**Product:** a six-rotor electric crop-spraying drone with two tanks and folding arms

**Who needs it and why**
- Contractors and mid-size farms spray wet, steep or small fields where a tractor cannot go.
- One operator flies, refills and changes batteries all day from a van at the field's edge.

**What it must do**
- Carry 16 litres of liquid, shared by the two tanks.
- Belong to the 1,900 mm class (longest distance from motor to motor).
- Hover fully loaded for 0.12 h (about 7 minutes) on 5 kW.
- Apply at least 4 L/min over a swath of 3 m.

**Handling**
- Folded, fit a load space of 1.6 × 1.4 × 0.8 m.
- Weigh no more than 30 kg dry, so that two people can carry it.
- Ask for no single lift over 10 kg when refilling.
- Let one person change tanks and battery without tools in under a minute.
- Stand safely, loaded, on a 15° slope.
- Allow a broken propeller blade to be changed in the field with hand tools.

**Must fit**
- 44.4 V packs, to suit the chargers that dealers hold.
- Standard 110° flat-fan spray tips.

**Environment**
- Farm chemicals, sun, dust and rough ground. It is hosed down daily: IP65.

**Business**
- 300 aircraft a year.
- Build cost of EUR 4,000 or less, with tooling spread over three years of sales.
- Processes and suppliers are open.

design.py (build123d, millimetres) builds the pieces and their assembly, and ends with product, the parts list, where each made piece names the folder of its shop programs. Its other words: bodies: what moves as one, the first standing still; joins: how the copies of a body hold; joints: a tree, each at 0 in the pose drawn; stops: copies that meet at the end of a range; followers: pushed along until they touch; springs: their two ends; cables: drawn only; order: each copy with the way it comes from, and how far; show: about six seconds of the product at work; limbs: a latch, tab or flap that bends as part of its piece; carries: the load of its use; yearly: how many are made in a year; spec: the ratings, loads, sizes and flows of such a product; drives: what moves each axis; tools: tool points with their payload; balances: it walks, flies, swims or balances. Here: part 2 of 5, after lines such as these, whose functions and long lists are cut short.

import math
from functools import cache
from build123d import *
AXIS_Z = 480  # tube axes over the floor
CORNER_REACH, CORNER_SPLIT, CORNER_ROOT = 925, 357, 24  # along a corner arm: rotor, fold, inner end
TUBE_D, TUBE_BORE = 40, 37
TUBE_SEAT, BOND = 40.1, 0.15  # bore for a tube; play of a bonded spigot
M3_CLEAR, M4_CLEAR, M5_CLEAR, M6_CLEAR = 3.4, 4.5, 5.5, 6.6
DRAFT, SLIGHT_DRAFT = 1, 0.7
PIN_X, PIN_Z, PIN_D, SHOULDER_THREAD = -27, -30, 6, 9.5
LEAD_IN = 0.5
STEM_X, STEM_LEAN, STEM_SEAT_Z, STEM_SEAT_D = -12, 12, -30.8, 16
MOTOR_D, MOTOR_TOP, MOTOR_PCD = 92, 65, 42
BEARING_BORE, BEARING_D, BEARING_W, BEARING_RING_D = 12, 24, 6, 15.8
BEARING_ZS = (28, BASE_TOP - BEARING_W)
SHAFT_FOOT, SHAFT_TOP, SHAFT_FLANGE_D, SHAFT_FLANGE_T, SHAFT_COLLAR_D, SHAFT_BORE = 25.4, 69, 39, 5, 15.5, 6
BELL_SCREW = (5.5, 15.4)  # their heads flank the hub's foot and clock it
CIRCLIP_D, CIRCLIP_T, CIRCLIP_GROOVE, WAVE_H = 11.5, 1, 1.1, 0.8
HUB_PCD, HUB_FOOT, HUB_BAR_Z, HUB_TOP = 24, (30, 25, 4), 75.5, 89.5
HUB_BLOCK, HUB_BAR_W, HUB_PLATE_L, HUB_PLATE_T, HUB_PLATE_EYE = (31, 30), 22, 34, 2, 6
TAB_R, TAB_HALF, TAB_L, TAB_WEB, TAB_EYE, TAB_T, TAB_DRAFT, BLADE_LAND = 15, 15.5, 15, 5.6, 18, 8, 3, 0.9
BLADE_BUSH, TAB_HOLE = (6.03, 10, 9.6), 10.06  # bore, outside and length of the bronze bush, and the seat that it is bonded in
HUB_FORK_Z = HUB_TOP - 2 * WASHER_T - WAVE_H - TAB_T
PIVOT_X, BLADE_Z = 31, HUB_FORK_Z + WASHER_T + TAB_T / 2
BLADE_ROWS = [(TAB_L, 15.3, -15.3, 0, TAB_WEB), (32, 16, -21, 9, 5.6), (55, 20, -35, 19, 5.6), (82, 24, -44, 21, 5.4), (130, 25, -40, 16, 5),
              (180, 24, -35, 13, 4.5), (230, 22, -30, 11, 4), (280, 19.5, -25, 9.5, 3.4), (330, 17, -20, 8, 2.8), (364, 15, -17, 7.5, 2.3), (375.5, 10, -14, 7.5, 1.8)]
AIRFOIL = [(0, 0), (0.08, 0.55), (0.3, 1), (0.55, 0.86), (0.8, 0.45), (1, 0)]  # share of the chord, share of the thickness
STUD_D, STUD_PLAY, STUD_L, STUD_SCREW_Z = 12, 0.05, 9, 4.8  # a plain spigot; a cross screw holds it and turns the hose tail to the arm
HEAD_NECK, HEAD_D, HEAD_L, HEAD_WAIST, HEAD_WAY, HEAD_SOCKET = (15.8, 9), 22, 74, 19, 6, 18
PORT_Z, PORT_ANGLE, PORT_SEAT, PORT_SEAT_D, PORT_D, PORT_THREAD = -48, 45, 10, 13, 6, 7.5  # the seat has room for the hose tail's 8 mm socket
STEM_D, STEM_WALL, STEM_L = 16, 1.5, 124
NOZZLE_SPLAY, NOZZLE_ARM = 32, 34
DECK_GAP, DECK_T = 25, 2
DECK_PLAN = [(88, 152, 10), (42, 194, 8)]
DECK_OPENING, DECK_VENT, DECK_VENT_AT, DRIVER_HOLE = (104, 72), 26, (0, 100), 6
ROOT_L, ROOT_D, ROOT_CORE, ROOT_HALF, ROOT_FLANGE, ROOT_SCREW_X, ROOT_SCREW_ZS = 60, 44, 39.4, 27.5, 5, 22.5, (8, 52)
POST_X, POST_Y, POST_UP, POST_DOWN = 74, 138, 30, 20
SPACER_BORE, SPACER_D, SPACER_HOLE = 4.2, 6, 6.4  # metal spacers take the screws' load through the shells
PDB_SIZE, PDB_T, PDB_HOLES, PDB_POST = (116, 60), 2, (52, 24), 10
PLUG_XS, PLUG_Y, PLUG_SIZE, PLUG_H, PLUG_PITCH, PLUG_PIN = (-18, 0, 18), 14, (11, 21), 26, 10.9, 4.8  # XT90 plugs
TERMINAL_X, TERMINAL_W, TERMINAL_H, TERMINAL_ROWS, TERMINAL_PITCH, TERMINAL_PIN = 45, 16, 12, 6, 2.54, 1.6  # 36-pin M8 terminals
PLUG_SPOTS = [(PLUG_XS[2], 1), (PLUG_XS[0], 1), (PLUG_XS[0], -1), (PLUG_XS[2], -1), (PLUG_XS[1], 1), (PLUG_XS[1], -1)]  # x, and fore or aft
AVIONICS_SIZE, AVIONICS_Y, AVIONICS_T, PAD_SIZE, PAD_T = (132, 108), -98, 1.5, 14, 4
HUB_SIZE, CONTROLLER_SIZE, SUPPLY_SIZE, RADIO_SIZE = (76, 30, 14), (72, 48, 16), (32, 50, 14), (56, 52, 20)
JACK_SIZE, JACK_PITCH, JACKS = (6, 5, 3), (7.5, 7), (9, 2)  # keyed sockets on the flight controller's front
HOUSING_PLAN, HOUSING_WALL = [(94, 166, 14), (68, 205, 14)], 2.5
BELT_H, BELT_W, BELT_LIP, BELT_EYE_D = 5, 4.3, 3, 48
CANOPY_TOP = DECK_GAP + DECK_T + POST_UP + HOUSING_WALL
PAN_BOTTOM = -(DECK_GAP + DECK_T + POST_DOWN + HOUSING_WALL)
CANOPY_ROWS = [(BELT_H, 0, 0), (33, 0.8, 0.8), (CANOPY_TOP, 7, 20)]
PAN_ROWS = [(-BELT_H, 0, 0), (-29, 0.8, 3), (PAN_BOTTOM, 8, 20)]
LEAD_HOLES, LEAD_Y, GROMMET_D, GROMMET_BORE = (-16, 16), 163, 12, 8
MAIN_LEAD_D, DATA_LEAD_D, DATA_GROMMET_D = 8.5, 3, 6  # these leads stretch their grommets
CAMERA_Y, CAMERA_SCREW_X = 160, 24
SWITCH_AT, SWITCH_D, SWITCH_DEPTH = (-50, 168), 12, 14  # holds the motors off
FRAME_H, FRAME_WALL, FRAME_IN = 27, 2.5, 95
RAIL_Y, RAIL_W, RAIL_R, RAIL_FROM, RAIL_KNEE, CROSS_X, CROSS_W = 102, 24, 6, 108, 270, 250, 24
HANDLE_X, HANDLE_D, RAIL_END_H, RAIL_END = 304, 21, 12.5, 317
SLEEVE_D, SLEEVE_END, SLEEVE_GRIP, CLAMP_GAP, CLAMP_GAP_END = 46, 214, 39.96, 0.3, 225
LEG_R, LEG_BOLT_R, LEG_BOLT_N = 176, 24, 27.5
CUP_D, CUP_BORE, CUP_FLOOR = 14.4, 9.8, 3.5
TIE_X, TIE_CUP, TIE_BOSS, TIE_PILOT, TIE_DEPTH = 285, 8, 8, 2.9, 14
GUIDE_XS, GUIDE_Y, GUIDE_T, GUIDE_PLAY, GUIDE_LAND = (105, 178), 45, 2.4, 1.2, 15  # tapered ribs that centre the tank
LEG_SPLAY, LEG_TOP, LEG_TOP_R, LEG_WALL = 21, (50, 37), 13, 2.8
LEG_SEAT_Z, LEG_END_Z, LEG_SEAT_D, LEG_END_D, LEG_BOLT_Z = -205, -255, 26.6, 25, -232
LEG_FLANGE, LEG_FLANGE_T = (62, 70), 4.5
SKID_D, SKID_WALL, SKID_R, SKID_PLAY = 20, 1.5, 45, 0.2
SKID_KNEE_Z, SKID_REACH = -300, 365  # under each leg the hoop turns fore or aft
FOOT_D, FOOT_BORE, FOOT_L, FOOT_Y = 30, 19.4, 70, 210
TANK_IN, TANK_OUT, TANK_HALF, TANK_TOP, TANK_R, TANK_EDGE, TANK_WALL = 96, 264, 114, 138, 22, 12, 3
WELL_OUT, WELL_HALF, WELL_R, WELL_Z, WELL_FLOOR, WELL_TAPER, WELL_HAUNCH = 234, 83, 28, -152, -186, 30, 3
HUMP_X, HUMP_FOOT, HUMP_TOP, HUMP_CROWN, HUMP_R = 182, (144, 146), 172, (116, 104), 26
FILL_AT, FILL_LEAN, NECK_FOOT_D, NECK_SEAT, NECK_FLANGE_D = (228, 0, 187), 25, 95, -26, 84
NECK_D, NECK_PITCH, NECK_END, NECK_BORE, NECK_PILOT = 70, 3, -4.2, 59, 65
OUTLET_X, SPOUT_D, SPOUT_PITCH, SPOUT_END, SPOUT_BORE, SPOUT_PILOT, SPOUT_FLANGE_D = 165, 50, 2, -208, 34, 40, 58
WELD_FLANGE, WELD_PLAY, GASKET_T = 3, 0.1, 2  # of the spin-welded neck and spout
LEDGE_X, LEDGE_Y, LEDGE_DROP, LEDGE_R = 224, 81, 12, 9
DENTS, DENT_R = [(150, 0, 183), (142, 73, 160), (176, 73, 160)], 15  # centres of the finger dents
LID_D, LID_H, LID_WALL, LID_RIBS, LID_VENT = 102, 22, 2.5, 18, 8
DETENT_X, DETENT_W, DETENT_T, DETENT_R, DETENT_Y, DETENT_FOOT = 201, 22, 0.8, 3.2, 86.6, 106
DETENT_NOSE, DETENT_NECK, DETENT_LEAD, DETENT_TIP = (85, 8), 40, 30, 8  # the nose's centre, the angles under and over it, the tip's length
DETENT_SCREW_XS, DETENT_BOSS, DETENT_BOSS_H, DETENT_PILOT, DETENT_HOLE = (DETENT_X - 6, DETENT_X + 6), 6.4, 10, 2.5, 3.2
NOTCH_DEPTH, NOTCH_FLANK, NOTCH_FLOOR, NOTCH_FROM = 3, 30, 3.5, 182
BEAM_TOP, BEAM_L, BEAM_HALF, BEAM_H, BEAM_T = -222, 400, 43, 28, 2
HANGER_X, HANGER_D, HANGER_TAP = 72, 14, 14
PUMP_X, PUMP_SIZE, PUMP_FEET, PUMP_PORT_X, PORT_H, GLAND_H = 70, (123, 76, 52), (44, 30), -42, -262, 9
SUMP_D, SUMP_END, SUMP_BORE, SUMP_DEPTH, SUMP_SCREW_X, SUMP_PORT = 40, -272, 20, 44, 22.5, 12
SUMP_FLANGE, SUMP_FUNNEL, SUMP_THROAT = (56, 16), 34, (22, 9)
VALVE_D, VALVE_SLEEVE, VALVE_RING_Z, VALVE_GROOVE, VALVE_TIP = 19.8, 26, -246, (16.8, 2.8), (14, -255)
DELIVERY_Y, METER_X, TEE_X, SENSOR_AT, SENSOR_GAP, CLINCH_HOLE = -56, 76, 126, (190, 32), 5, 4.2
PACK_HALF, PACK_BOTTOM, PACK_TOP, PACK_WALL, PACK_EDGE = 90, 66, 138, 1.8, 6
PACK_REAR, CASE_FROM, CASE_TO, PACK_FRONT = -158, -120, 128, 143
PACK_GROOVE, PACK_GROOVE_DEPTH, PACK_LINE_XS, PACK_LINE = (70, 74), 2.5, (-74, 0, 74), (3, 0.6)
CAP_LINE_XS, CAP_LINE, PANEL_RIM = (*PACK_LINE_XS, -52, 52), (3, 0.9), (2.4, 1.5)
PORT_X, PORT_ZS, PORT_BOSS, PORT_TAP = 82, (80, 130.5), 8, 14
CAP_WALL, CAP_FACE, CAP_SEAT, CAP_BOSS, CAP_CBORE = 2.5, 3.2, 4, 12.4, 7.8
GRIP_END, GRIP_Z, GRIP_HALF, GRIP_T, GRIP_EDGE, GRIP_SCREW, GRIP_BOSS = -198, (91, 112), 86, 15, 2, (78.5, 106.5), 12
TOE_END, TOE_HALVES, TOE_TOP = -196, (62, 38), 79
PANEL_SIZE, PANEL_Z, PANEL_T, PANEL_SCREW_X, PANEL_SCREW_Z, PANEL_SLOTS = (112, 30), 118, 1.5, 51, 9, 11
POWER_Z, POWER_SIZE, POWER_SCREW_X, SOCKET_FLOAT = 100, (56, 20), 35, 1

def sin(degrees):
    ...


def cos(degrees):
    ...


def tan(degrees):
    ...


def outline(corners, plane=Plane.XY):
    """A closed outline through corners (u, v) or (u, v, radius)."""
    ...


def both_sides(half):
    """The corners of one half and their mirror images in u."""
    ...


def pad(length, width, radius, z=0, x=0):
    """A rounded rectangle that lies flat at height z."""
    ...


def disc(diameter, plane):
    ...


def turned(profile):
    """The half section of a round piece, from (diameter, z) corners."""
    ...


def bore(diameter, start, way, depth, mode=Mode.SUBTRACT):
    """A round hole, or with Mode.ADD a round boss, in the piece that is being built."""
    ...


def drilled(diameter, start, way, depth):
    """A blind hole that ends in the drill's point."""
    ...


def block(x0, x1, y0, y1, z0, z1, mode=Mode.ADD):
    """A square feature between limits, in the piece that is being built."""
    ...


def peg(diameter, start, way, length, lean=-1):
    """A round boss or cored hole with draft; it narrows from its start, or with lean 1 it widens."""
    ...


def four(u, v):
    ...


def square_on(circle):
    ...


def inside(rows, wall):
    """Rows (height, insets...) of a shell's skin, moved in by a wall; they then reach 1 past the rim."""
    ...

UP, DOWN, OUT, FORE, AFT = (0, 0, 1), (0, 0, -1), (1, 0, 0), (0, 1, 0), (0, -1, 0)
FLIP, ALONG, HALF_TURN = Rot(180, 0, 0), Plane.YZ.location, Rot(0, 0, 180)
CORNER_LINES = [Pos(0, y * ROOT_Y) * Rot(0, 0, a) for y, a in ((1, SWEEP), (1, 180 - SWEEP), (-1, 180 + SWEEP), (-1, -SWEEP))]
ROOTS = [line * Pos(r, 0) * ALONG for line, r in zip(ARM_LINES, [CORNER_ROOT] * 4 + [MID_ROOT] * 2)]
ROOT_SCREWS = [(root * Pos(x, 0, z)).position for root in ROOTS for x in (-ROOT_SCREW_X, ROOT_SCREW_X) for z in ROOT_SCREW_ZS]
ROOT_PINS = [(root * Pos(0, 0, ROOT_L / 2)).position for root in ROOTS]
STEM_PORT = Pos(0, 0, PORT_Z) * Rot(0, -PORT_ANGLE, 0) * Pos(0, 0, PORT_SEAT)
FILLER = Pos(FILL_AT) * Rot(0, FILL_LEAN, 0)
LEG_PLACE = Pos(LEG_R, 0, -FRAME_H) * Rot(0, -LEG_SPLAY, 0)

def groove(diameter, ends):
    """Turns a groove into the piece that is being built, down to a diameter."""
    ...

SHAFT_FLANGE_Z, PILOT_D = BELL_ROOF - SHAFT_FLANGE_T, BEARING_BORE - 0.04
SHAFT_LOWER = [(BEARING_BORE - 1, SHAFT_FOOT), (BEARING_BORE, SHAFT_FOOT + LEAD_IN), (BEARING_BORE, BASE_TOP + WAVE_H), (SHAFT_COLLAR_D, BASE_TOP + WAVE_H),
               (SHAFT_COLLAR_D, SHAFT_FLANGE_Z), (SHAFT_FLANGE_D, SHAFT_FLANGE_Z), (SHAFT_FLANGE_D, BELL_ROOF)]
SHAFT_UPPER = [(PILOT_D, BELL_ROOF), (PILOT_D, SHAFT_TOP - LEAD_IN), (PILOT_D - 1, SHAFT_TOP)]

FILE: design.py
def make_motor_shaft():
    with BuildPart() as shaft:
        revolve(turned(SHAFT_LOWER + SHAFT_UPPER + [(SHAFT_BORE, SHAFT_TOP), (SHAFT_BORE, SHAFT_FOOT)]), Axis.Z)
        top = BEARING_ZS[0]
        revolve(turned([(CIRCLIP_D, top), (BEARING_D, top), (BEARING_D, top - CIRCLIP_GROOVE), (CIRCLIP_D, top - CIRCLIP_GROOVE)]), Axis.Z, mode=Mode.SUBTRACT)  # DIN 471 groove
        for x, y in square_on(HUB_PCD):
            bore(4, (x, y, SHAFT_FLANGE_Z), UP, SHAFT_FLANGE_T)
        for x, y in four(*BELL_SCREW):
            bore(3, (x, y, SHAFT_FLANGE_Z), UP, SHAFT_FLANGE_T)
    return shaft.part


def hub_plan():
    with BuildSketch() as plan:
        SlotCenterToCenter(2 * PIVOT_X, HUB_BAR_W)
        Rectangle(*HUB_BLOCK)
        fillet([v for v in plan.vertices() if abs(abs(v.Y) - HUB_BAR_W / 2) < 0.01 and abs(v.X) < PIVOT_X - 1], 3.5)
    return plan.sketch


def make_hub():
    with BuildPart() as hub:
        extrude(Pos(0, 0, HUB_BAR_Z) * hub_plan(), HUB_FORK_Z - HUB_BAR_Z)
        block(-HUB_BLOCK[0] / 2, HUB_BLOCK[0] / 2, -HUB_BLOCK[1] / 2, HUB_BLOCK[1] / 2, HUB_FORK_Z, HUB_TOP)  # stops the folded blades
        extrude(pad(*HUB_FOOT, MOTOR_TOP), HUB_BAR_Z - MOTOR_TOP)
        bore(BEARING_BORE, (0, 0, MOTOR_TOP), UP, HUB_TOP)
        for x, y in square_on(HUB_PCD):
            bore(M4_CLEAR, (x, y, MOTOR_TOP), UP, HUB_TOP)
        for x in (-PIVOT_X, PIVOT_X):
            bore(PIN_D, (x, 0, MOTOR_TOP), UP, HUB_TOP)
    return hub.part


def make_hub_plate(pivot=PIN_D):
    """Carries the upper end of both blade bolts, so that each is in double shear."""
    with BuildPart() as plate:
        with BuildSketch() as plan:
            SlotCenterToCenter(2 * PIVOT_X, HUB_BAR_W)
            RectangleRounded(HUB_PLATE_L, HUB_BLOCK[1], 4)
            with Locations(*square_on(HUB_PCD)):
                Circle(M4_CLEAR / 2, mode=Mode.SUBTRACT)
            with Locations((-PIVOT_X, 0), (PIVOT_X, 0)):
                Circle(pivot / 2, mode=Mode.SUBTRACT)
            Circle(HUB_PLATE_EYE / 2, mode=Mode.SUBTRACT)
        extrude(amount=HUB_PLATE_T)
    return plate.part


def blade_section(x, lead, trail, pitch, thick):
    """An airfoil with a nearly flat underside and a land at each edge."""
    land = thick if x == TAB_L else BLADE_LAND  # the root is as full as the tab, and runs into its faces without a step
    faces = []
    for side, share in ((1, 0.8), (-1, 0.2)):
        spots = [(lead + (trail - lead) * c, land / 2 + (thick - land) * share * t) for c, t in AIRFOIL]
        faces.append([(y, y * tan(pitch) + side * rise) for y, rise in spots])
    with BuildSketch(Plane.YZ.offset(x)) as section:
        with BuildLine():
            for face in faces:
                add(Edge.make_spline([Vector(p) for p in face], parameters=[c for c, t in AIRFOIL]))
            for end in (0, -1):
                Line(faces[0][end], faces[1][end])
        make_face()
    return section.sketch


@cache
def make_left_blade():
    """For a rotor that turns anticlockwise, seen from above."""
    with BuildPart() as blade:
        with BuildSketch():
            with BuildLine():
                Polyline((0, -TAB_R), (2 * TAB_L, TAB_R - 2 * TAB_HALF), (2 * TAB_L, 2 * TAB_HALF - TAB_R), (0, TAB_R))
                ThreePointArc((0, TAB_R), (-TAB_R, 0), (0, -TAB_R))
            make_face()
        extrude(amount=TAB_WEB / 2, dir=UP, taper=TAB_DRAFT)
        extrude(disc(TAB_EYE, Plane.XY), TAB_T / 2, taper=TAB_DRAFT)
        mirror(about=Plane.XY)
        split(bisect_by=Plane.YZ.offset(TAB_L), keep=Keep.BOTTOM)
        loft([blade_section(*row) for row in BLADE_ROWS])
        bore(TAB_HOLE, (0, 0, -TAB_T), UP, 2 * TAB_T)
    return blade.part


def make_right_blade():
    with BuildPart() as blade:
        add(make_left_blade())
        mirror(about=Plane.XZ, mode=Mode.REPLACE)
    return blade.part


# ---------------------------------------------------------------- nozzle stems

HEAD_STUD = [(STUD_D - STUD_PLAY - 2 * LEAD_IN, STUD_L), (STUD_D - STUD_PLAY, STUD_L - LEAD_IN), (STUD_D - STUD_PLAY, 0),
             (HEAD_NECK[0], 0), (HEAD_NECK[0], -HEAD_NECK[1]), (HEAD_D, -HEAD_NECK[1] - 6)]
HEAD_BODY = [(HEAD_D, PORT_Z - 2), (HEAD_WAIST, -HEAD_L)]


def make_stem_head():
    with BuildPart() as head:
        revolve(turned([(0, STUD_L), *HEAD_STUD, *HEAD_BODY, (0, -HEAD_L)]), Axis.Z)
        bore(4, (0, -STUD_D / 2, STUD_SCREW_Z), FORE, STUD_D)
        bore(STEM_D + 0.1, (0, 0, -HEAD_L), UP, HEAD_SOCKET)
        drilled(HEAD_WAY, (0, 0, -HEAD_L), UP, HEAD_L + PORT_Z)
        port = Plane(STEM_PORT)
        bore(PORT_SEAT_D, port.origin, port.z_dir, HEAD_D)
        drilled(PORT_D - 1, port.origin, -port.z_dir, PORT_SEAT)
        bore(PORT_D, port.origin, -port.z_dir, PORT_THREAD)
    return head.part


def make_blanking_plug():
    with BuildPart() as plug:
        revolve(turned([(0, -3), (STEM_SEAT_D - 1, -3), (STEM_SEAT_D - 1, 0), (STUD_D + 0.4, 0), (STUD_D + 0.4, STUD_L - 3), (STUD_D - 1, STUD_L - 1), (0, STUD_L - 1)]), Axis.Z)
    return plug.part


def plain_tube(diameter, wall, length):
    with BuildPart() as tube:
        with BuildSketch():
            Circle(diameter / 2)
            Circle(diameter / 2 - wall, mode=Mode.SUBTRACT)
        extrude(amount=length)
    return tube.part


def make_stem_tube():
    return plain_tube(STEM_D, STEM_WALL, STEM_L)


NOZZLE_OUTLETS = [Pos(0, 0, -16) * Rot(0, 180 + side * NOZZLE_SPLAY, 0) for side in (-1, 1)]


def make_nozzle_body():
    """A twin outlet with an anti-drip valve; z = 0 is the stem's end."""
    with BuildPart() as body:
        revolve(turned([(0, -24), (16, -24), (21, -20), (21, 14), (STEM_D + 0.1, 14), (STEM_D + 0.1, 0), (0, 0)]), Axis.Z)
        bore(15, (0, 0, -11), FORE, 18, Mode.ADD)
        bore(21, (0, 14, -11), FORE, 12, Mode.ADD)  # the valve's cap
        for outlet in map(Plane, NOZZLE_OUTLETS):
            bore(13, outlet.origin, outlet.z_dir, NOZZLE_ARM, Mode.ADD)
        bore(HEAD_WAY, (0, 0, 0), DOWN, 18)
        for outlet in map(Plane, NOZZLE_OUTLETS):
            bore(4, outlet.origin, outlet.z_dir, NOZZLE_ARM)
    return body.part


def make_nozzle_cap():
    with BuildPart() as cap:
        revolve(turned([(13, -7), (20, -7), (20, 4), (11, 6), (9, 11), (1.2, 11), (1.2, 0), (13, 0)]), Axis.Z)
        block(-2, 2, -14, -9, -7, 3)
        block(-2, 2, 9, 14, -7, 3)
    return cap.part


def make_barb(thread, hose):
    """A straight hose tail; its thread points to -z."""
    with BuildPart() as barb:
        bore(thread, (0, 0, 0), DOWN, 6, Mode.ADD)
        bore(thread + 3, (0, 0, 0), UP, 3, Mode.ADD)
        with BuildSketch(Plane.XY.offset(3)):
            RegularPolygon(thread / 2 + 1, 6, major_radius=False)
        extrude(amount=4)
        revolve(turned([(0, 7), (hose - 2, 7), (hose - 2, 11), (hose - 1, 11), (hose - 2.4, 16), (0, 16)]), Axis.Z)
        bore(min(hose - 4, thread - 3), (0, 0, -6), UP, 22)
    return barb.part


# ---------------------------------------------------------------- centre body

def all_round(quarter):
    """The corners of one quarter, mirrored into the other three."""
    return both_sides([(u, -v, r) for u, v, r in reversed(quarter)] + quarter)


def root_section():
    with BuildSketch() as section:
        Circle(ROOT_D / 2)
        with Locations((0, DECK_GAP - ROOT_FLANGE / 2), (0, ROOT_FLANGE / 2 - DECK_GAP)):
            RectangleRounded(2 * ROOT_HALF, ROOT_FLANGE, 0.8)
        fillet([v for v in section.vertices() if abs(math.hypot(v.X, v.Y) - ROOT_D / 2) < 0.01 and abs(v.Y) > 1], 1.5)
        Circle(ROOT_CORE / 2, mode=Mode.SUBTRACT)
    return section.sketch


ROOT_INSIDE = [(TUBE_SEAT + 2 * LEAD_IN, ROOT_L), (TUBE_SEAT, ROOT_L - LEAD_IN), (TUBE_SEAT, 0)]


def make_root_socket():
    with BuildPart() as socket:
        extrude(root_section(), ROOT_L)
        revolve(turned([(0, ROOT_L), *ROOT_INSIDE, (0, 0)]), Axis.Z, mode=Mode.SUBTRACT)
        for x, y in four(ROOT_SCREW_X, DECK_GAP):
            for z in ROOT_SCREW_ZS:
                bore(4, (x, y, z), (0, -y / DECK_GAP, 0), ROOT_FLANGE)
        bore(4, (0, 0, ROOT_L / 2), FORE, DECK_GAP)
    return socket.part


def deck_plan():
    with BuildSketch() as plan:
        add(outline(all_round(DECK_PLAN)))
        with Locations(*[(p.X, p.Y) for p in ROOT_SCREWS], *four(POST_X, POST_Y)):
            Circle(M4_CLEAR / 2, mode=Mode.SUBTRACT)
        with Locations(DECK_VENT_AT, -Vector(DECK_VENT_AT)):
            Circle(DECK_VENT / 2, mode=Mode.SUBTRACT)
    return plan.sketch


def make_upper_deck():
    with BuildPart() as deck:
        with BuildSketch():
            add(deck_plan())
            SlotOverall(*DECK_OPENING, mode=Mode.SUBTRACT)  # reaches the plugs; the strips at its round ends carry the body's twist
            with Locations(*[(p.X, p.Y) for p in ROOT_PINS]):
                Circle(M4_CLEAR / 2, mode=Mode.SUBTRACT)
            with GridLocations(2 * HANGER_X, 0, 2, 1):
                Circle(DRIVER_HOLE / 2, mode=Mode.SUBTRACT)  # a key reaches the hangers' screws
        extrude(amount=DECK_T)
    return deck.part


def make_lower_deck():
    with BuildPart() as deck:
        with BuildSketch():
            add(deck_plan())
            with Locations(*four(*PDB_HOLES)):
                Circle(M3_CLEAR / 2, mode=Mode.SUBTRACT)
            with GridLocations(2 * HANGER_X, 0, 2, 1):
                Circle(M6_CLEAR / 2, mode=Mode.SUBTRACT)
            with Locations(*four(HANGER_X, PDB_HOLES[1])):
                Circle(GROMMET_D / 2, mode=Mode.SUBTRACT)  # pump and sensor leads
        extrude(amount=DECK_T)
    return deck.part


def make_power_board():
    with BuildPart() as board:
        with BuildSketch():
            RectangleRounded(*PDB_SIZE, 4)
            with Locations(*four(*PDB_HOLES)):
                Circle(1.6, mode=Mode.SUBTRACT)
            with Locations(*[(x, way * PLUG_Y) for x, way in PLUG_SPOTS]):
                with GridLocations(0, PLUG_PITCH, 1, 2):
                    Circle(PLUG_PIN / 2, mode=Mode.SUBTRACT)
            with Locations((-TERMINAL_X, 0), (TERMINAL_X, 0)):
                with GridLocations(TERMINAL_PITCH, TERMINAL_PITCH, TERMINAL_ROWS, TERMINAL_ROWS):
                    Circle(TERMINAL_PIN / 2, mode=Mode.SUBTRACT)
        extrude(amount=PDB_T)
    return board.part


def make_avionics_tray():
    with BuildPart() as tray:
        with BuildSketch():
            RectangleRounded(*AVIONICS_SIZE, 14)
            with Locations(*four(AVIONICS_SIZE[0] / 2 - 8, 12)):
                SlotOverall(10, 4, rotation=90, mode=Mode.SUBTRACT)  # for cable ties
        extrude(amount=AVIONICS_T)
    return tray.part


def housing_plan(z, side, end):
    return outline(all_round([(x - side - (end - side) * 0.3 * k, y - end * (0.6 + 0.4 * k) - side * 0.2 * (1 - k), r) for k, (x, y, r) in enumerate(HOUSING_PLAN)]), Plane.XY.offset(z))


def housing_body(rows, wall=0):
    with BuildPart() as body:
        loft([housing_plan(*row) for row in inside(rows, wall)], ruled=True)
    return body.part


def arm_ways(diameter):
    """A cylinder on each arm's line, where it leaves the housing."""
    with BuildPart() as ways:
        for root in map(Plane, ROOTS):
            bore(diameter, root.origin + root.z_dir * ROOT_L * 0.8, root.z_dir, 2 * ROOT_L, Mode.ADD)
    return ways.part


def make_canopy():
    with BuildPart() as canopy:
        add(housing_body(CANOPY_ROWS))
        add(housing_body(CANOPY_ROWS, HOUSING_WALL), mode=Mode.SUBTRACT)
        add(arm_ways(BELT_EYE_D + 0.2), mode=Mode.SUBTRACT)
        for x, y in four(POST_X, POST_Y):
            bore(SPACER_HOLE, (x, y, CANOPY_TOP), DOWN, HOUSING_WALL)
        for x in LEAD_HOLES:
            bore(GROMMET_D, (x, LEAD_Y, CANOPY_TOP), DOWN, HOUSING_WALL)
        bore(DATA_GROMMET_D, (0, LEAD_Y, CANOPY_TOP), DOWN, HOUSING_WALL)
        bore(SWITCH_D + 0.4, (*SWITCH_AT, CANOPY_TOP), DOWN, HOUSING_WALL)
    return canopy.part


PAN_GROMMETS = [*four(HANGER_X, PDB_HOLES[1]), (0, CAMERA_Y - 20)]


def make_belly_pan():
    with BuildPart() as pan:
        add(housing_body(PAN_ROWS))
        add(housing_body(PAN_ROWS, HOUSING_WALL), mode=Mode.SUBTRACT)
        add(arm_ways(BELT_EYE_D + 0.2), mode=Mode.SUBTRACT)
        holes = [(SPACER_HOLE, at) for at in four(POST_X, POST_Y)] + [(GROMMET_D, at) for at in PAN_GROMMETS]
        holes += [(d, (side * x, y)) for side in (-1, 1) for d, x, y in ((HANGER_D + 0.4, HANGER_X, 0), (M3_CLEAR, CAMERA_SCREW_X, CAMERA_Y))]
        for diameter, (x, y) in holes:
            bore(diameter, (x, y, PAN_BOTTOM), UP, HOUSING_WALL)
    return pan.part


def housing_wall(inset, height, lean):
    """The housing's plan, moved in by an inset, as a drafted body that stands on the parting."""
    top = inset + lean * height * tan(DRAFT)
    with BuildPart() as body:
        loft([housing_plan(0, inset, inset), housing_plan(height, top, top)], ruled=True)
    return body.part


def make_belt():
    """Upper or lower half of the black band between the shells, with an arch over each tube."""
    with BuildPart() as belt:
        add(arm_ways(BELT_EYE_D))
        block(-CORNER_SPLIT, CORNER_SPLIT, -CORNER_SPLIT, CORNER_SPLIT, 0, BELT_H)
        add(housing_wall(0, DECK_GAP, 1), mode=Mode.INTERSECT)
        add(housing_wall(HOUSING_WALL + 0.3, BELT_H + BELT_LIP, 1))  # locates the shell
        add(housing_wall(BELT_W, DECK_GAP, -1), mode=Mode.SUBTRACT)
        add(arm_ways(TUBE_D + 0.4), mode=Mode.SUBTRACT)
    return belt.part


# ---------------------------------------------------------------- tank frames and legs

def arch(plane, width, height, radius, wall):
    """A frame member's section above the parting, with draft; with a wall, the room inside."""
    half, top, foot = width / 2 - wall, height - wall, -1 if wall else 0
    return outline(both_sides([(half - foot * tan(1.5), foot), (half - top * tan(1.5), top, radius - wall)]), plane)


def leg_bolts():
    """Where the bolts stand on the right-hand frame."""
    return [(line * Pos(LEG_R + r, n)).position for line in (CORNER_LINES[0], CORNER_LINES[3]) for r, n in four(LEG_BOLT_R, LEG_BOLT_N)]


def frame_body(wall=0):
    """Half of a tank frame: two rails, a cross bar, the carrying handle and a sleeve for each root tube."""
    with BuildPart() as body:
        for y in (-RAIL_Y, RAIL_Y):
            stations = [(RAIL_FROM + wall, 12), (RAIL_FROM + 22 + wall / 2, FRAME_H), (RAIL_KNEE - wall / 4, FRAME_H), (HANDLE_X - 4, RAIL_END_H), (RAIL_END - 4 - wall / 2, RAIL_END_H), (RAIL_END - wall, RAIL_R + 1)]
            loft([arch(Plane((x, y, 0), (0, 1, 0), OUT), RAIL_W, h, RAIL_R, wall) for x, h in stations], ruled=True)
        extrude(arch(Plane((CROSS_X, 0, 0), OUT, AFT), CROSS_W, FRAME_H, RAIL_R, wall), RAIL_Y, both=True)
        bore(HANDLE_D - 2 * wall, (HANDLE_X, -RAIL_Y, 0), FORE, 2 * RAIL_Y, Mode.ADD)
        for line in (CORNER_LINES[0], CORNER_LINES[3]):
            axis, diameter = Plane(line * ALONG), max(SLEEVE_D - 2 * wall, 0) if wall < FRAME_WALL else SLEEVE_GRIP
            bore(diameter, axis.origin + axis.z_dir * ROOT_L, axis.z_dir, SLEEVE_END - ROOT_L + (20 if wall else 0), Mode.ADD)
        if not wall:
            split(bisect_by=Plane.XY)
            split(bisect_by=Plane.YZ.offset(FRAME_IN))
    return body.part


def cup(diameter, at, low, high, widens):
    """A round boss or recess with draft; its diameter is that at the top."""
    with BuildPart() as cone:
        foot = diameter + widens * 2 * (high - low) * tan(DRAFT)
        with Locations((at[0], at[1], low)):
            Cone(foot / 2, diameter / 2, high - low, align=(Align.CENTER, Align.CENTER, Align.MIN))
    return cone.part


DETENT_SCREWS = [(x, y) for y in (RAIL_Y, -RAIL_Y) for x in DETENT_SCREW_XS]


def frame_room():
    with BuildPart() as room:
        add(frame_body(FRAME_WALL))
        for p in leg_bolts():
            add(cup(CUP_D, (p.X, p.Y), 0, FRAME_H, -1), mode=Mode.SUBTRACT)
        add(cup(TIE_CUP + 4.5, (TIE_X, RAIL_Y), 0, FRAME_H, -1), mode=Mode.SUBTRACT)
        add(cup(TIE_BOSS + 1, (TIE_X, -RAIL_Y), 0, FRAME_H, -1), mode=Mode.SUBTRACT)
        for at in DETENT_SCREWS:
            add(cup(DETENT_BOSS, at, FRAME_H - DETENT_BOSS_H, FRAME_H, -1), mode=Mode.SUBTRACT)
    return room.part


def tank_guides():
    def rib(plane, tip, wall):
        section = [(tip, 0), (wall + 2, 0), (wall + 2, FRAME_H - RAIL_R), (wall + 1, FRAME_H - RAIL_R), (tip + GUIDE_LAND * tan(SLIGHT_DRAFT), GUIDE_LAND)]
        with BuildPart() as wedge:
            extrude(outline(section, plane), GUIDE_T, both=True)
            flanks = both_sides([(GUIDE_T / 2, 0), (GUIDE_T / 2 - FRAME_H * tan(DRAFT), FRAME_H)])
            extrude(outline(flanks, Plane(plane.origin, -plane.z_dir, plane.x_dir)), 2 * wall, both=True, mode=Mode.INTERSECT)
        return wedge.part

    corner_x, corner_y = TANK_IN + 1 + WELL_R, WELL_HALF - WELL_R
    with BuildPart() as guides:
        add(rib(Plane.XZ.offset(-GUIDE_Y), WELL_OUT + GUIDE_PLAY, CROSS_X - CROSS_W / 2))
        for x in GUIDE_XS:
            tip = corner_y + math.sqrt((WELL_R + GUIDE_PLAY) ** 2 - max(corner_x - x - GUIDE_T / 2, 0) ** 2)
            add(rib(Plane.YZ.offset(x), tip, RAIL_Y - RAIL_W / 2))
        mirror(about=Plane.XZ)
    return guides.part


def make_frame_half():
    """Upper and lower half are the same moulding, turned over."""
    with BuildPart() as frame:
        add([frame_body(), tank_guides()])
        for p in leg_bolts():
            add(cup(CUP_D, (p.X, p.Y), 0, FRAME_H, 1))
        add(frame_room(), mode=Mode.SUBTRACT)
        block(0, CLAMP_GAP_END, -RAIL_END, RAIL_END, 0, CLAMP_GAP, Mode.SUBTRACT)  # the halves stay apart here, so that the leg bolts squeeze the tubes
        for p in leg_bolts():
            add(cup(CUP_BORE, (p.X, p.Y), CUP_FLOOR, FRAME_H, -1), mode=Mode.SUBTRACT)
            bore(M5_CLEAR, (p.X, p.Y, 0), UP, CUP_FLOOR)
        add(cup(TIE_CUP, (TIE_X, RAIL_Y), CUP_FLOOR, FRAME_H, -1), mode=Mode.SUBTRACT)
        bore(TIE_PILOT + 1, (TIE_X, RAIL_Y, 0), UP, CUP_FLOOR)
        add(peg(TIE_PILOT + 0.1, (TIE_X, -RAIL_Y, 0), UP, TIE_DEPTH), mode=Mode.SUBTRACT)
        for x, y in DETENT_SCREWS:
            add(peg(DETENT_PILOT, (x, y, FRAME_H), DOWN, DETENT_BOSS_H), mode=Mode.SUBTRACT)
    return frame.part


def detent_line():
    """The middle of the leaf in (y, z), from its foot to its tip, before the corners are rounded."""
    half, neck, lead = DETENT_T / 2, Vector(-sin(DETENT_NECK), cos(DETENT_NECK)), Vector(sin(DETENT_LEAD), cos(DETENT_LEAD))
    setback = (DETENT_R + half) * tan((DETENT_NECK + DETENT_LEAD) / 2)
    nose = Vector(DETENT_NOSE) - Vector(neck.Y, -neck.X) * (DETENT_R + half) + neck * setback
    knee, tip = nose + neck * ((DETENT_Y + half - nose.X) / neck.X), nose + lead * (setback + DETENT_TIP)
    return [Vector(DETENT_FOOT, -FRAME_H - half), Vector(knee.X, -FRAME_H - half), knee, nose, tip]


def make_tank_detent():
    """Presses on the lower flank of the tank's groove; the pair lets go at a pull of about 50 N."""
    with BuildPart() as leaf:
        with BuildLine(Plane.YZ) as middle:
            FilletPolyline(*[(p.X, p.Y) for p in detent_line()], radius=DETENT_R + DETENT_T / 2)
        with BuildSketch(Plane((0, DETENT_FOOT, -FRAME_H - DETENT_T / 2), OUT, AFT)):
            Rectangle(DETENT_W, DETENT_T)
        sweep(path=middle.line)
        for x in DETENT_SCREW_XS:
            bore(DETENT_HOLE, (x - DETENT_X, RAIL_Y, -FRAME_H), DOWN, DETENT_T)
    return leaf.part


LEG_FACE = Plane(Rot(0, LEG_SPLAY, 0))  # the frame's underside, seen from the leg


def leg_body(wall=0):
    """The leg's taper, from a rounded oblong to the round seat of the skid."""
    rows = [(16, *LEG_TOP, LEG_TOP_R), (LEG_SEAT_Z + wall, LEG_SEAT_D + 0.4, LEG_SEAT_D + 0.4, LEG_SEAT_D / 2)]
    with BuildPart() as body:
        loft([pad(a - 2 * wall, b - 2 * wall, r - wall, z) for z, a, b, r in rows], ruled=True)
    return body.part


def make_leg(holes=True):
    with BuildPart() as flange:
        extrude(pad(*LEG_FLANGE, 7, 16), -40, taper=DRAFT)
        split(bisect_by=LEG_FACE.offset(-LEG_FLANGE_T))
    with BuildPart() as leg:
        add(leg_body())
        add(flange.part)
        split(bisect_by=LEG_FACE, keep=Keep.BOTTOM)
        revolve(turned([(0, LEG_SEAT_Z), (LEG_SEAT_D, LEG_SEAT_Z), (LEG_END_D, LEG_END_Z), (0, LEG_END_Z)]), Axis.Z)
        add(leg_body(LEG_WALL), mode=Mode.SUBTRACT)
        seat = SKID_D + SKID_PLAY
        revolve(turned([(0, LEG_SEAT_Z + 5), (seat - 4, LEG_SEAT_Z + 5), (seat - 4, LEG_SEAT_Z), (seat - 0.1, LEG_SEAT_Z), (seat + 0.8, LEG_END_Z), (0, LEG_END_Z)]), Axis.Z, mode=Mode.SUBTRACT)
        if holes:
            for r, n in four(LEG_BOLT_R, LEG_BOLT_N):
                bore(M5_CLEAR, LEG_FACE.from_local_coords((r, n, 0)), -LEG_FACE.z_dir, 2 * LEG_FLANGE_T)
            bore(M4_CLEAR, (0, -LEG_END_D, LEG_BOLT_Z), FORE, 2 * LEG_END_D)
    return leg.part


def on_leg(z):
    """A point on the axis of the front right leg."""
    return (CORNER_LINES[0] * LEG_PLACE * Pos(0, 0, z)).position


SKID_Z = FOOT_D / 2 - AXIS_Z
SKID_TOP, SKID_KNEE = on_leg(LEG_SEAT_Z), on_leg(SKID_KNEE_Z)
SKID_CORNER = Vector(on_leg((SKID_Z + FRAME_H) / cos(LEG_SPLAY)).X, SKID_REACH, SKID_Z)
SKID_WAY = (SKID_KNEE - SKID_TOP).normalized()
SKID_PATH = [SKID_TOP, SKID_KNEE, SKID_CORNER] + [Vector(p.X, -p.Y, p.Z) for p in (SKID_CORNER, SKID_KNEE, SKID_TOP)]
SKID_BOLT_WAY = Plane(CORNER_LINES[0]).y_dir

def make_skid():
    rear = lambda p: Vector(p.X, -p.Y, p.Z)
    with BuildPart() as skid:
        with BuildLine() as path:
            FilletPolyline(*SKID_PATH, radius=SKID_R)
        with BuildSketch(Plane(SKID_TOP, z_dir=SKID_WAY)):
            Circle(SKID_D / 2)
            Circle(SKID_D / 2 - SKID_WALL, mode=Mode.SUBTRACT)
        sweep(path=path.wire())
        start = on_leg(LEG_BOLT_Z) - SKID_BOLT_WAY * SKID_D
        bore(M4_CLEAR, start, SKID_BOLT_WAY, 2 * SKID_D)
        bore(M4_CLEAR, rear(start), rear(SKID_BOLT_WAY), 2 * SKID_D)
    return skid.part


# ---------------------------------------------------------------- tanks

def tank_notch(wall):
    """The groove for a detent, in (y, z); its lower flank touches the leaf's nose."""
    reach, floor = DETENT_R + DETENT_T, WELL_HALF - NOTCH_DEPTH
    touch_y, touch_z = DETENT_NOSE[0] - reach * cos(NOTCH_FLANK), DETENT_NOSE[1] - reach * sin(NOTCH_FLANK)
    low, spread, rise = touch_z + (touch_y - floor) / tan(NOTCH_FLANK), wall * tan(NOTCH_FLANK / 2), (NOTCH_DEPTH + 1) / tan(NOTCH_FLANK)
    low, high = low - spread, low + NOTCH_FLOOR + spread
    return [(WELL_HALF + 1 - wall, low - rise), (floor - wall, low), (floor - wall, high), (WELL_HALF + 1 - wall, high + rise)]


def tank_body(wall=0):
    """The right-hand tank, shut: a shouldered top with a raised back and a leaning seat for the neck, over a narrower well."""
    with BuildPart() as hump:
        grow = 12 / (HUMP_TOP - TANK_TOP)
        foot = [a + (a - b) * grow - 2.3 * wall for a, b in zip(HUMP_FOOT, HUMP_CROWN)]
        crown = [b + (a - b) * wall / (HUMP_TOP - TANK_TOP) - 2.3 * wall for a, b in zip(HUMP_FOOT, HUMP_CROWN)]
        loft([pad(*foot, HUMP_R - wall, TANK_TOP - 12, HUMP_X), pad(*crown, HUMP_R - wall, HUMP_TOP - wall, HUMP_X)], ruled=True)
        fillet(hump.edges().group_by(Axis.Z)[-1], 9 - wall)
        split(bisect_by=Plane(FILLER).offset(NECK_SEAT - wall), keep=Keep.BOTTOM)
    with BuildPart() as well:
        length, width, x = WELL_OUT - TANK_IN - 1, 2 * WELL_HALF, (WELL_OUT + TANK_IN + 1) / 2
        haunch = WELL_HAUNCH + 0.6 * wall  # under the shoulder, on three sides
        rows = [(FRAME_H + 20, wall, haunch), (FRAME_H + wall, wall, haunch), (FRAME_H - WELL_HAUNCH + 0.4 * wall, wall, 0), (WELL_Z + 0.4 * wall, wall, 0),
                (WELL_FLOOR + wall, WELL_TAPER + 0.45 * wall, 0)]
        loft([pad(length - 2 * inset + out, width - 2 * (inset - out), WELL_R - wall, z, x + out / 2) for z, inset, out in rows], ruled=True)
        for side in (-1, 1):
            extrude(outline([(side * y, z) for y, z in tank_notch(wall)], Plane.YZ.offset(NOTCH_FROM - wall)), WELL_OUT, dir=OUT, mode=Mode.SUBTRACT)
    with BuildPart() as ledge:
        block(LEDGE_X - wall, 2 * TANK_OUT, LEDGE_Y - wall, 2 * TANK_HALF, TANK_TOP - LEDGE_DROP - wall, FILL_AT[2])
        fillet(ledge.edges(), LEDGE_R + wall)
        mirror(about=Plane.XZ)
    with BuildPart() as tank:
        extrude(pad(TANK_OUT - TANK_IN - 2 * wall, 2 * (TANK_HALF - wall), TANK_R - wall, FRAME_H + wall, (TANK_IN + TANK_OUT) / 2), TANK_TOP - FRAME_H - 2 * wall)
        fillet(tank.edges().group_by(Axis.Z)[-1], TANK_EDGE - wall)
        fillet(tank.edges().group_by(Axis.Z)[0], TANK_EDGE / 2 - wall)
        add(ledge.part, mode=Mode.SUBTRACT)
        add([hump.part, well.part])
        with Locations(*{(x, side * y, z) for x, y, z in DENTS for side in (-1, 1)}):
            Sphere(DENT_R + wall, mode=Mode.SUBTRACT)
        extrude(disc(NECK_FOOT_D - 1.3 * wall, Plane(FILLER).offset(NECK_SEAT - wall)), -21, taper=-FILL_LEAN)
    return tank.part


def make_tank():
    with BuildPart() as tank:
        add(tank_body())
        add(tank_body(TANK_WALL), mode=Mode.SUBTRACT)
        seat = Plane(FILLER).offset(NECK_SEAT)
        bore(NECK_PILOT, seat.origin, -seat.z_dir, 2 * TANK_WALL)
        bore(SPOUT_PILOT, (OUTLET_X, 0, WELL_FLOOR), UP, 2 * TANK_WALL)
    return tank.part


# thread, pitch, length from the tank's skin, flange, hole in the tank, bore
NECK = (NECK_D, NECK_PITCH, NECK_END - NECK_SEAT, NECK_FLANGE_D, NECK_PILOT, NECK_BORE)
SPOUT = (SPOUT_D, SPOUT_PITCH, WELL_FLOOR - SPOUT_END, SPOUT_FLANGE_D, SPOUT_PILOT, SPOUT_BORE)


def thread_relief(d, pitch):
    """Diameter and ends of the groove in which a fitting's thread runs out."""
    return d - 1.5 * pitch, (WELD_FLANGE, WELD_FLANGE + 1.5 * pitch)


def weld_fitting(d, pitch, length, flange, pilot, way):
    """A threaded stub that is spin-welded on the tank; z = 0 is the tank's skin."""
    relief, (foot, top) = thread_relief(d, pitch)
    with BuildPart() as fitting:
        revolve(turned([(way, -TANK_WALL), (pilot - WELD_PLAY - 2 * LEAD_IN, -TANK_WALL), (pilot - WELD_PLAY, LEAD_IN - TANK_WALL), (pilot - WELD_PLAY, 0), (flange, 0), (flange, foot),
                        (relief, foot), (relief, top), (d, top), (d, length - 1), (d - 2, length), (way, length)]), Axis.Z)
    return fitting.part


def make_filler_neck():
    return weld_fitting(*NECK)


def make_spout():
    return weld_fitting(*SPOUT)


LID_RELIEF_D, LID_RELIEF_Z = NECK_D + 0.4, -LID_WALL - 1.5 * NECK_PITCH


def make_tank_cap(inside=((NECK_D, 1 - LID_H), (NECK_D, LID_RELIEF_Z), (LID_RELIEF_D, LID_RELIEF_Z), (LID_RELIEF_D, -LID_WALL))):
    """A ribbed skirt round a threaded sleeve; z = 0 is its top."""
    with BuildPart() as cap:
        flare, skirt, under = 2 * LID_H * tan(DRAFT), 2 * LID_WALL, -LID_WALL
        revolve(turned([(LID_VENT, 0), (LID_D - 1.5 * flare, 0, 3), (LID_D, -LID_H), (LID_D - skirt + flare, -LID_H), (LID_D - skirt - flare / 2, under, 1),
                        (NECK_D + skirt + flare / 2, under, 1), (NECK_D + skirt - flare / 4, 1 - LID_H), *inside, (LID_VENT, under)]), Axis.Z)
        rib = loft([pad(3, 4, 1, -LID_H, LID_D / 2), pad(2.6, 3, 1, -4, LID_D / 2 - 0.6)], mode=Mode.PRIVATE)
        with PolarLocations(0, LID_RIBS):
            add(rib)
    return cap.part


def make_vent():
    with BuildPart() as vent:
        barb = [(LID_VENT - 1, -LID_WALL - 3), (LID_VENT + 1.4, -LID_WALL - 0.5), (LID_VENT + 1.4, -LID_WALL), (LID_VENT, -LID_WALL)]
        revolve(turned([(3, -LID_WALL - 3), *barb, (LID_VENT, 0), (12, 0), (10, 2), (0, 2), (0, 1.5), (3, 1.5)]), Axis.Z)  # the lip that lets air in is left out
    return vent.part


def make_outlet_valve():
    """Screws on the spout, with a strainer inside. The sump's funnel pushes its sleeve up and so opens it; it is drawn open, with 3 of travel to spare each way. z = 0 is the spout's end."""
    with BuildPart() as valve:
        sleeve = BEAM_TOP - BEAM_T - SUMP_THROAT[1] * (SUMP_FUNNEL - VALVE_SLEEVE) / (SUMP_FUNNEL - SUMP_THROAT[0]) - SPOUT_END
        seal, tip = VALVE_RING_Z - SPOUT_END, VALVE_TIP[1] - SPOUT_END
        revolve(turned([(SPOUT_D, 0), (SPOUT_D, 17), (SPOUT_D + 7, 17), (SPOUT_D + 7, -4), (VALVE_SLEEVE, -10), (VALVE_SLEEVE, sleeve), (VALVE_D, sleeve), (VALVE_D, tip + 5),
                        (VALVE_TIP[0], tip), (12, tip), (12, 0), (SPOUT_BORE - 6, 0), (SPOUT_BORE - 10, 26), (SPOUT_BORE - 8, 26), (SPOUT_BORE - 2, 0)]), Axis.Z)
        groove(VALVE_GROOVE[0], (seal - VALVE_GROOVE[1] / 2, seal + VALVE_GROOVE[1] / 2))  # for the O-ring
    return valve.part


# ---------------------------------------------------------------- pump beam

BEAM_UNDER = BEAM_TOP - BEAM_T
PUMP_SCREWS = [(side * PUMP_X + x, y) for side in (1, -1) for x, y in four(*PUMP_FEET)]
SUMP_SCREWS = [(side * OUTLET_X, y) for side in (1, -1) for y in (-SUMP_SCREW_X, SUMP_SCREW_X)]
METER_SCREW_Z, RADAR_SCREW_X, METER_SCREW_X = BEAM_TOP - 17, 14, 10
BEAM_HOLES = [(M4_CLEAR, at) for at in PUMP_SCREWS + SUMP_SCREWS]
BEAM_HOLES += [(d, (side * x, side * y)) for side in (1, -1) for d, x, y in ((M6_CLEAR, HANGER_X, 0), (SUMP_FUNNEL, OUTLET_X, 0), (GROMMET_BORE + 2, HANGER_X, PDB_HOLES[1]))]
FLANGE_FACE, FLANGE_RISE = -DELIVERY_Y - BEAM_HALF, METER_SCREW_Z - PORT_H  # from the delivery line to the screws of the meter and the tee
FLANGE_HOLES = [(side * (at + x), -side) for side in (1, -1) for at in (METER_X, TEE_X) for x in (-METER_SCREW_X, METER_SCREW_X)] + [(-RADAR_SCREW_X, 1), (RADAR_SCREW_X, 1)]


def make_pump_beam():
    with BuildPart() as beam:
        low, inner = BEAM_TOP - BEAM_H, BEAM_HALF - BEAM_T
        half = [(inner, BEAM_UNDER, BEAM_T), (inner, low), (BEAM_HALF, low), (BEAM_HALF, BEAM_TOP, 2 * BEAM_T)]
        extrude(outline(both_sides(half), Plane.YZ), BEAM_L / 2, both=True)
        for diameter, (x, y) in BEAM_HOLES:
            bore(diameter, (x, y, BEAM_TOP), DOWN, BEAM_T)
        for x, side in FLANGE_HOLES:
            bore(CLINCH_HOLE, (x, side * BEAM_HALF, METER_SCREW_Z), (0, -side, 0), BEAM_T)
    return beam.part


HANGER_L = -DECK_GAP - DECK_T - BEAM_TOP


def make_hanger():
    with BuildPart() as hanger:
        bore(HANGER_D, (0, 0, 0), UP, HANGER_L, Mode.ADD)
        chamfer(hanger.edges().filter_by(GeomType.CIRCLE), LEAD_IN)
        for z, way in ((0, UP), (HANGER_L, DOWN)):
            drilled(5, (0, 0, z), way, HANGER_TAP + 4)
            bore(6, (0, 0, z), way, HANGER_TAP)
    return hanger.part


SUMP_H, SUMP_PORT_Z, SUMP_TAP = BEAM_UNDER - SUMP_END, PORT_H - BEAM_UNDER, 10
SUMP_INSIDE = [(SUMP_FUNNEL, 0), (SUMP_THROAT[0], -SUMP_THROAT[1]), (SUMP_BORE, -SUMP_THROAT[1] - 3), (SUMP_BORE, -SUMP_DEPTH)]
SUMP_OUTSIDE = [(SUMP_D, -SUMP_H), (SUMP_D, -SUMP_FLANGE[1]), (SUMP_FLANGE[0], -SUMP_FLANGE[1]), (SUMP_FLANGE[0], 0)]


def make_sump():
    with BuildPart() as sump:
        revolve(turned(SUMP_INSIDE + [(0, -SUMP_DEPTH), (0, -SUMP_H)] + SUMP_OUTSIDE), Axis.Z)
        bore(SUMP_PORT, (0, 0, SUMP_PORT_Z), FORE, SUMP_D)
        bore(SUMP_PORT + 4, (0, SUMP_D / 2 - 2, SUMP_PORT_Z), FORE, SUMP_D)
        for y in (-SUMP_SCREW_X, SUMP_SCREW_X):
            drilled(3.3, (0, y, 0), DOWN, SUMP_TAP + 3)
            bore(4, (0, y, 0), DOWN, SUMP_TAP)
    return sump.part


def make_pump():
    """z = 0 is the face of its feet. The head, at -x, has the inlet at +y and an elbow outlet at -y."""
    with BuildPart() as pump:
        length, width, height = PUMP_SIZE
        mid, port = -height / 2 - 2.5, PORT_H - BEAM_UNDER
        extrude(pad(2 * PUMP_FEET[0] + 12, width - 4, 6, -5), -3)
        for x, y in four(*PUMP_FEET):
            bore(11, (x, y, 0), DOWN, 8, Mode.ADD)
            bore(4, (x, y, 0), DOWN, 8)
        bore(GROMMET_BORE + 1.5, (HANGER_X - PUMP_X, PDB_HOLES[1], 0), UP, GLAND_H, Mode.ADD)  # cable gland, through the beam
        bore(height - 5, (-length / 2 + 40, 0, mid), OUT, length - 40, Mode.ADD)
        block(-length / 2, -length / 2 + 44, -23, 23, -height, -5)
        bore(10.5, (PUMP_PORT_X, 0, port), FORE, width / 2 + 6, Mode.ADD)
        bore(11, (PUMP_PORT_X, 0, port), AFT, 5 - DELIVERY_Y, Mode.ADD)
        bore(6.5, (PUMP_PORT_X, DELIVERY_Y, port), OUT, 16, Mode.ADD)
    return pump.part


def make_flow_meter():
    """Its bore runs along x through the origin; the bracket lies on the beam's flange."""
    with BuildPart() as meter:
        block(-16, 16, -10, 10, -11, 14)
        block(-16, 16, FLANGE_FACE - 6, FLANGE_FACE, 10, FLANGE_RISE + 6)
        bore(6.5, (-26, 0, 0), OUT, 52, Mode.ADD)
        bore(4, (-26, 0, 0), OUT, 52)
        for x in (-METER_SCREW_X, METER_SCREW_X):
            bore(M3_CLEAR, (x, FLANGE_FACE, FLANGE_RISE), AFT, 6)
    return meter.part


def make_tee():
    with BuildPart() as tee:
        bore(13, (-15, 0, 0), OUT, 30, Mode.ADD)
        bore(12, (0, 0, 0), UP, 15, Mode.ADD)
        for x in (-METER_SCREW_X, METER_SCREW_X):
            block(x - 4.5, x + 4.5, 5, FLANGE_FACE, -2, 4)
            block(x - 4.5, x + 4.5, FLANGE_FACE - 6, FLANGE_FACE, 4, FLANGE_RISE + 5)
            bore(M3_CLEAR, (x, FLANGE_FACE, FLANGE_RISE), AFT, 6)
        bore(6, (-15, 0, 0), OUT, 30)
        bore(5, (0, 0, 0), UP, 15)
    return tee.part


def module(length, width, height, fins=0):
    """The case of a bought electronic unit, standing on z = 0."""
    with BuildPart() as case:
        extrude(pad(length, width, 3), height)
        chamfer(case.edges().group_by(Axis.Z)[-1], 1)
        if fins:
            with BuildSketch(Plane.XY.offset(height)):
                with GridLocations((length - 10) / fins, 0, fins, 1):
                    Rectangle(2, width - 10)
            extrude(amount=-2, mode=Mode.SUBTRACT)
    return case.part


def make_flight_controller():
    length, width, height = CONTROLLER_SIZE
    with BuildPart() as controller:
        add(module(length, width, height))
        with BuildSketch(Plane((0, width / 2, height / 2), OUT, FORE)):
            with GridLocations(*JACK_PITCH, *JACKS):
                Rectangle(*JACK_SIZE[:2])
        extrude(amount=JACK_SIZE[2])
    return controller.part


def make_radio():
    with BuildPart() as radio:
        add(module(*RADIO_SIZE))
        revolve(turned([(14, 20), (34, 20), (34, 14), (14, 14)]), Axis.Z, mode=Mode.SUBTRACT)  # its fan
    return radio.part


def make_level_sensor():
    """Senses the liquid through the tank's floor."""
    with BuildPart() as sensor:
        revolve(turned([(0, 0), (14, 0), (14, WELL_FLOOR - BEAM_TOP - SENSOR_GAP, 1), (0, WELL_FLOOR - BEAM_TOP - SENSOR_GAP)]), Axis.Z)
    return sensor.part


def make_radar():
    """Looks down; y = 0 lies on the beam's front flange and z = 0 at its screws."""
    with BuildPart() as radar:
        block(-20, 20, 0, 6, -14, 6)
        extrude(Pos(0, 24, 0) * pad(44, 44, 5, -14), -16)
        for x in (-RADAR_SCREW_X, RADAR_SCREW_X):
            bore(M3_CLEAR, (x, 0, 0), FORE, 6)
    return radar.part


def make_camera():
    with BuildPart() as camera:
        extrude(pad(76, 26, 6), -26)
        for x, diameter in ((-24, 15), (0, 18), (24, 15)):
            bore(diameter, (x, 12, -14), FORE, 4, Mode.ADD)  # lens between two lamps
        for x in (-CAMERA_SCREW_X, CAMERA_SCREW_X):
            bore(3, (x, 0, 0), DOWN, 7)
    return camera.part


def make_motor_switch():
    """Its rim guards the sunken button; z = 0 lies on the canopy."""
    with BuildPart() as switch:
        revolve(turned([(0, -SWITCH_DEPTH), (SWITCH_D, -SWITCH_DEPTH), (SWITCH_D, 0), (24, 0), (21, 7), (16, 7), (16, 3), (0, 3)]), Axis.Z)
    return switch.part


def make_arm_plug():
    """An XT90 pair with a right-angled hood."""
    with BuildPart() as plug:
        width, length = PLUG_SIZE
        extrude(outline(both_sides([(width / 2 - 3, -length / 2), (width / 2, 3 - length / 2), (width / 2, length / 2)])), PLUG_H)
    return plug.part


# ---------------------------------------------------------------- battery

PACK_PORTS = [(x, z) for x in (-PORT_X, PORT_X) for z in PORT_ZS]


def across(y):
    """The plane across the battery at y; its u is x, its v is z, and its normal points aft."""
    return Plane.XZ.offset(-y)


def pack_outline(y, wall=0, lines=(), line=PACK_LINE):
    side, groove = PACK_HALF - wall, PACK_HALF - PACK_GROOVE_DEPTH - wall
    low, top = PACK_BOTTOM + wall, PACK_TOP - wall
    half = [(groove, low, 1)] if wall else [(side, low, 0.8), (side, PACK_GROOVE[0]), (groove, PACK_GROOVE[0])]
    half += [(groove, PACK_GROOVE[1] + wall), (side, PACK_GROOVE[1] + wall), (side, top - PACK_EDGE + wall * 0.6, 2), (side - PACK_EDGE + wall * 0.6, top, 2)]
    scores = [corner for x in sorted(lines, reverse=True) for corner in ((x + line[0] / 2, top), (x, top - line[1]), (x - line[0] / 2, top))]
    return outline(half + scores + both_sides(half)[len(half):], across(y))


def pack_room(y, wall=PACK_WALL, boss=PORT_BOSS):
    """The room inside a wall, with a boss round each screw port."""
    with BuildSketch(across(y)) as room:
        add(across(y).to_local_coords(pack_outline(y, wall)))
        for x, z in PACK_PORTS:
            low, high = (z - boss / 2, PACK_TOP + boss) if z > POWER_Z else (PACK_GROOVE[1] + 2 - boss / 4, z + boss / 2)
            with Locations((x + math.copysign(boss / 2, x), (low + high) / 2)):
                RectangleRounded(2 * boss, high - low, boss / 2 - 1, mode=Mode.SUBTRACT)
    return room.sketch


def make_battery_case(tapped=True):
    with BuildPart() as case:
        extrude(pack_outline(CASE_FROM, lines=PACK_LINE_XS), CASE_TO - CASE_FROM, dir=FORE)
        extrude(pack_room(CASE_FROM), CASE_TO - CASE_FROM, dir=FORE, mode=Mode.SUBTRACT)
        for x, z in PACK_PORTS:
            bore(3.3, (x, CASE_FROM, z), FORE, CASE_TO - CASE_FROM)  # screw ports
            for y, way in ((CASE_FROM, FORE), (CASE_TO, AFT)) if tapped else ():
                bore(4, (x, y, z), way, PORT_TAP)
    return case.part


CAP_LEAN = (CASE_FROM - PACK_REAR) * tan(DRAFT)


def toe(wall=0):
    """The tongue under the handle; the catch rises behind it. Its underside runs on from the cap's without a step, so that both slide over the catch."""
    sections = []
    for y, half, lean in ((PACK_REAR + (CAP_FACE if wall else 0), TOE_HALVES[0], 0), (TOE_END + wall, TOE_HALVES[1], 0.7)):
        low, high = PACK_BOTTOM + CAP_LEAN + wall + lean, TOE_TOP - wall - lean
        sections.append(outline(both_sides([(half - 1.4 * wall, low, 3.5 - wall), (half - 1.4 * wall, high, 3.5 - wall)]), across(y)))
    with BuildPart() as body:
        loft(sections, ruled=True)
    return body.part


PANEL_SCREWS = [(x, PANEL_Z + PANEL_SCREW_Z) for x in (-PANEL_SCREW_X, 0, PANEL_SCREW_X)]


def handle_cap_room():
    """What the core leaves free inside the cap."""
    floor = PACK_REAR + CAP_FACE
    lean = (CASE_FROM - floor) * tan(DRAFT)
    with BuildPart() as room:
        loft([pack_room(CASE_FROM, CAP_WALL, CAP_BOSS), pack_room(floor, CAP_WALL + lean, CAP_BOSS + 2 * lean)], ruled=True)
        add(toe(CAP_WALL))
        for x, z in PANEL_SCREWS:
            add(peg(6.4, (x, floor, z), FORE, 8), mode=Mode.SUBTRACT)
    return room.part


def make_handle_cap():
    with BuildPart() as cap:
        loft([pack_outline(y, inset, CAP_LINE_XS, CAP_LINE) for y, inset in ((CASE_FROM, 0.01), (PACK_REAR, CAP_LEAN))], ruled=True)
        add(toe())
        add(handle_cap_room(), mode=Mode.SUBTRACT)
        seat = [size + 0.8 for size in PANEL_SIZE]
        with BuildSketch(across(PACK_REAR)):
            with Locations((0, PANEL_Z)):
                RectangleRounded(*(size + 2 * PANEL_RIM[0] for size in seat), 3 + PANEL_RIM[0])
        extrude(amount=PANEL_RIM[1], taper=10)  # rim round the panel
        with BuildSketch(across(PACK_REAR + PANEL_T)):
            with Locations((0, PANEL_Z)):
                RectangleRounded(*seat, 3)
        extrude(amount=PANEL_T + PANEL_RIM[1], taper=-DRAFT, mode=Mode.SUBTRACT)
        for x, z in PANEL_SCREWS:
            add(peg(2.5, (x, PACK_REAR, z), FORE, CAP_FACE + 8), mode=Mode.SUBTRACT)
        block(-PANEL_SCREW_X + 10, PANEL_SCREW_X - 10, PACK_REAR, PACK_REAR + CAP_FACE, PANEL_Z - 11, PANEL_Z + 3, Mode.SUBTRACT)  # behind the panel's slots
        for x, z in PACK_PORTS:
            bore(M4_CLEAR, (x, CASE_FROM, z), AFT, CAP_SEAT)
            add(peg(CAP_CBORE, (x, CASE_FROM - CAP_SEAT, z), AFT, CASE_FROM - PACK_REAR, 1), mode=Mode.SUBTRACT)
        for x in (-GRIP_SCREW[0], GRIP_SCREW[0]):
            bore(3.9, (x, PACK_REAR, GRIP_SCREW[1]), FORE, CAP_FACE)
    return cap.part


def grip_plan(z, inset, end):
    outer, inner, back = GRIP_HALF - inset, GRIP_HALF - GRIP_T + inset, GRIP_END + GRIP_T - inset
    return outline(both_sides([(outer, GRIP_END + inset, 10 - inset), (outer, PACK_REAR - end), (inner, PACK_REAR - end), (inner, back, 3 + inset)]), Plane.XY.offset(z))


def grip_room():
    """The channel in the handle's underside, less the two screw bosses."""
    low, roof = GRIP_Z[0], GRIP_Z[1] - CAP_WALL
    inset = CAP_WALL + (roof - low) * tan(DRAFT)
    with BuildPart() as room:
        loft([grip_plan(low, CAP_WALL, CAP_WALL), grip_plan(roof, inset, inset)], ruled=True)
        extrude(pad(2 * GRIP_HALF + 10, 2 * GRIP_BOSS, 1, roof).moved(Pos(0, PACK_REAR)), GRIP_SCREW[1] - 3.6 - roof, taper=DRAFT, mode=Mode.SUBTRACT)
    return room.part


def make_handle():
    low, high = GRIP_Z
    lean = (high - low) * tan(DRAFT)
    with BuildPart() as handle:
        loft([grip_plan(low, 0, 0), grip_plan(high - GRIP_EDGE, lean, 0), grip_plan(high, lean + GRIP_EDGE * 0.7, 0)], ruled=True)
        add(grip_room(), mode=Mode.SUBTRACT)
        for x in (-GRIP_SCREW[0], GRIP_SCREW[0]):
            add(peg(TIE_PILOT + 0.1, (x, PACK_REAR, GRIP_SCREW[1]), AFT, GRIP_BOSS + 0.5), mode=Mode.SUBTRACT)
    return handle.part
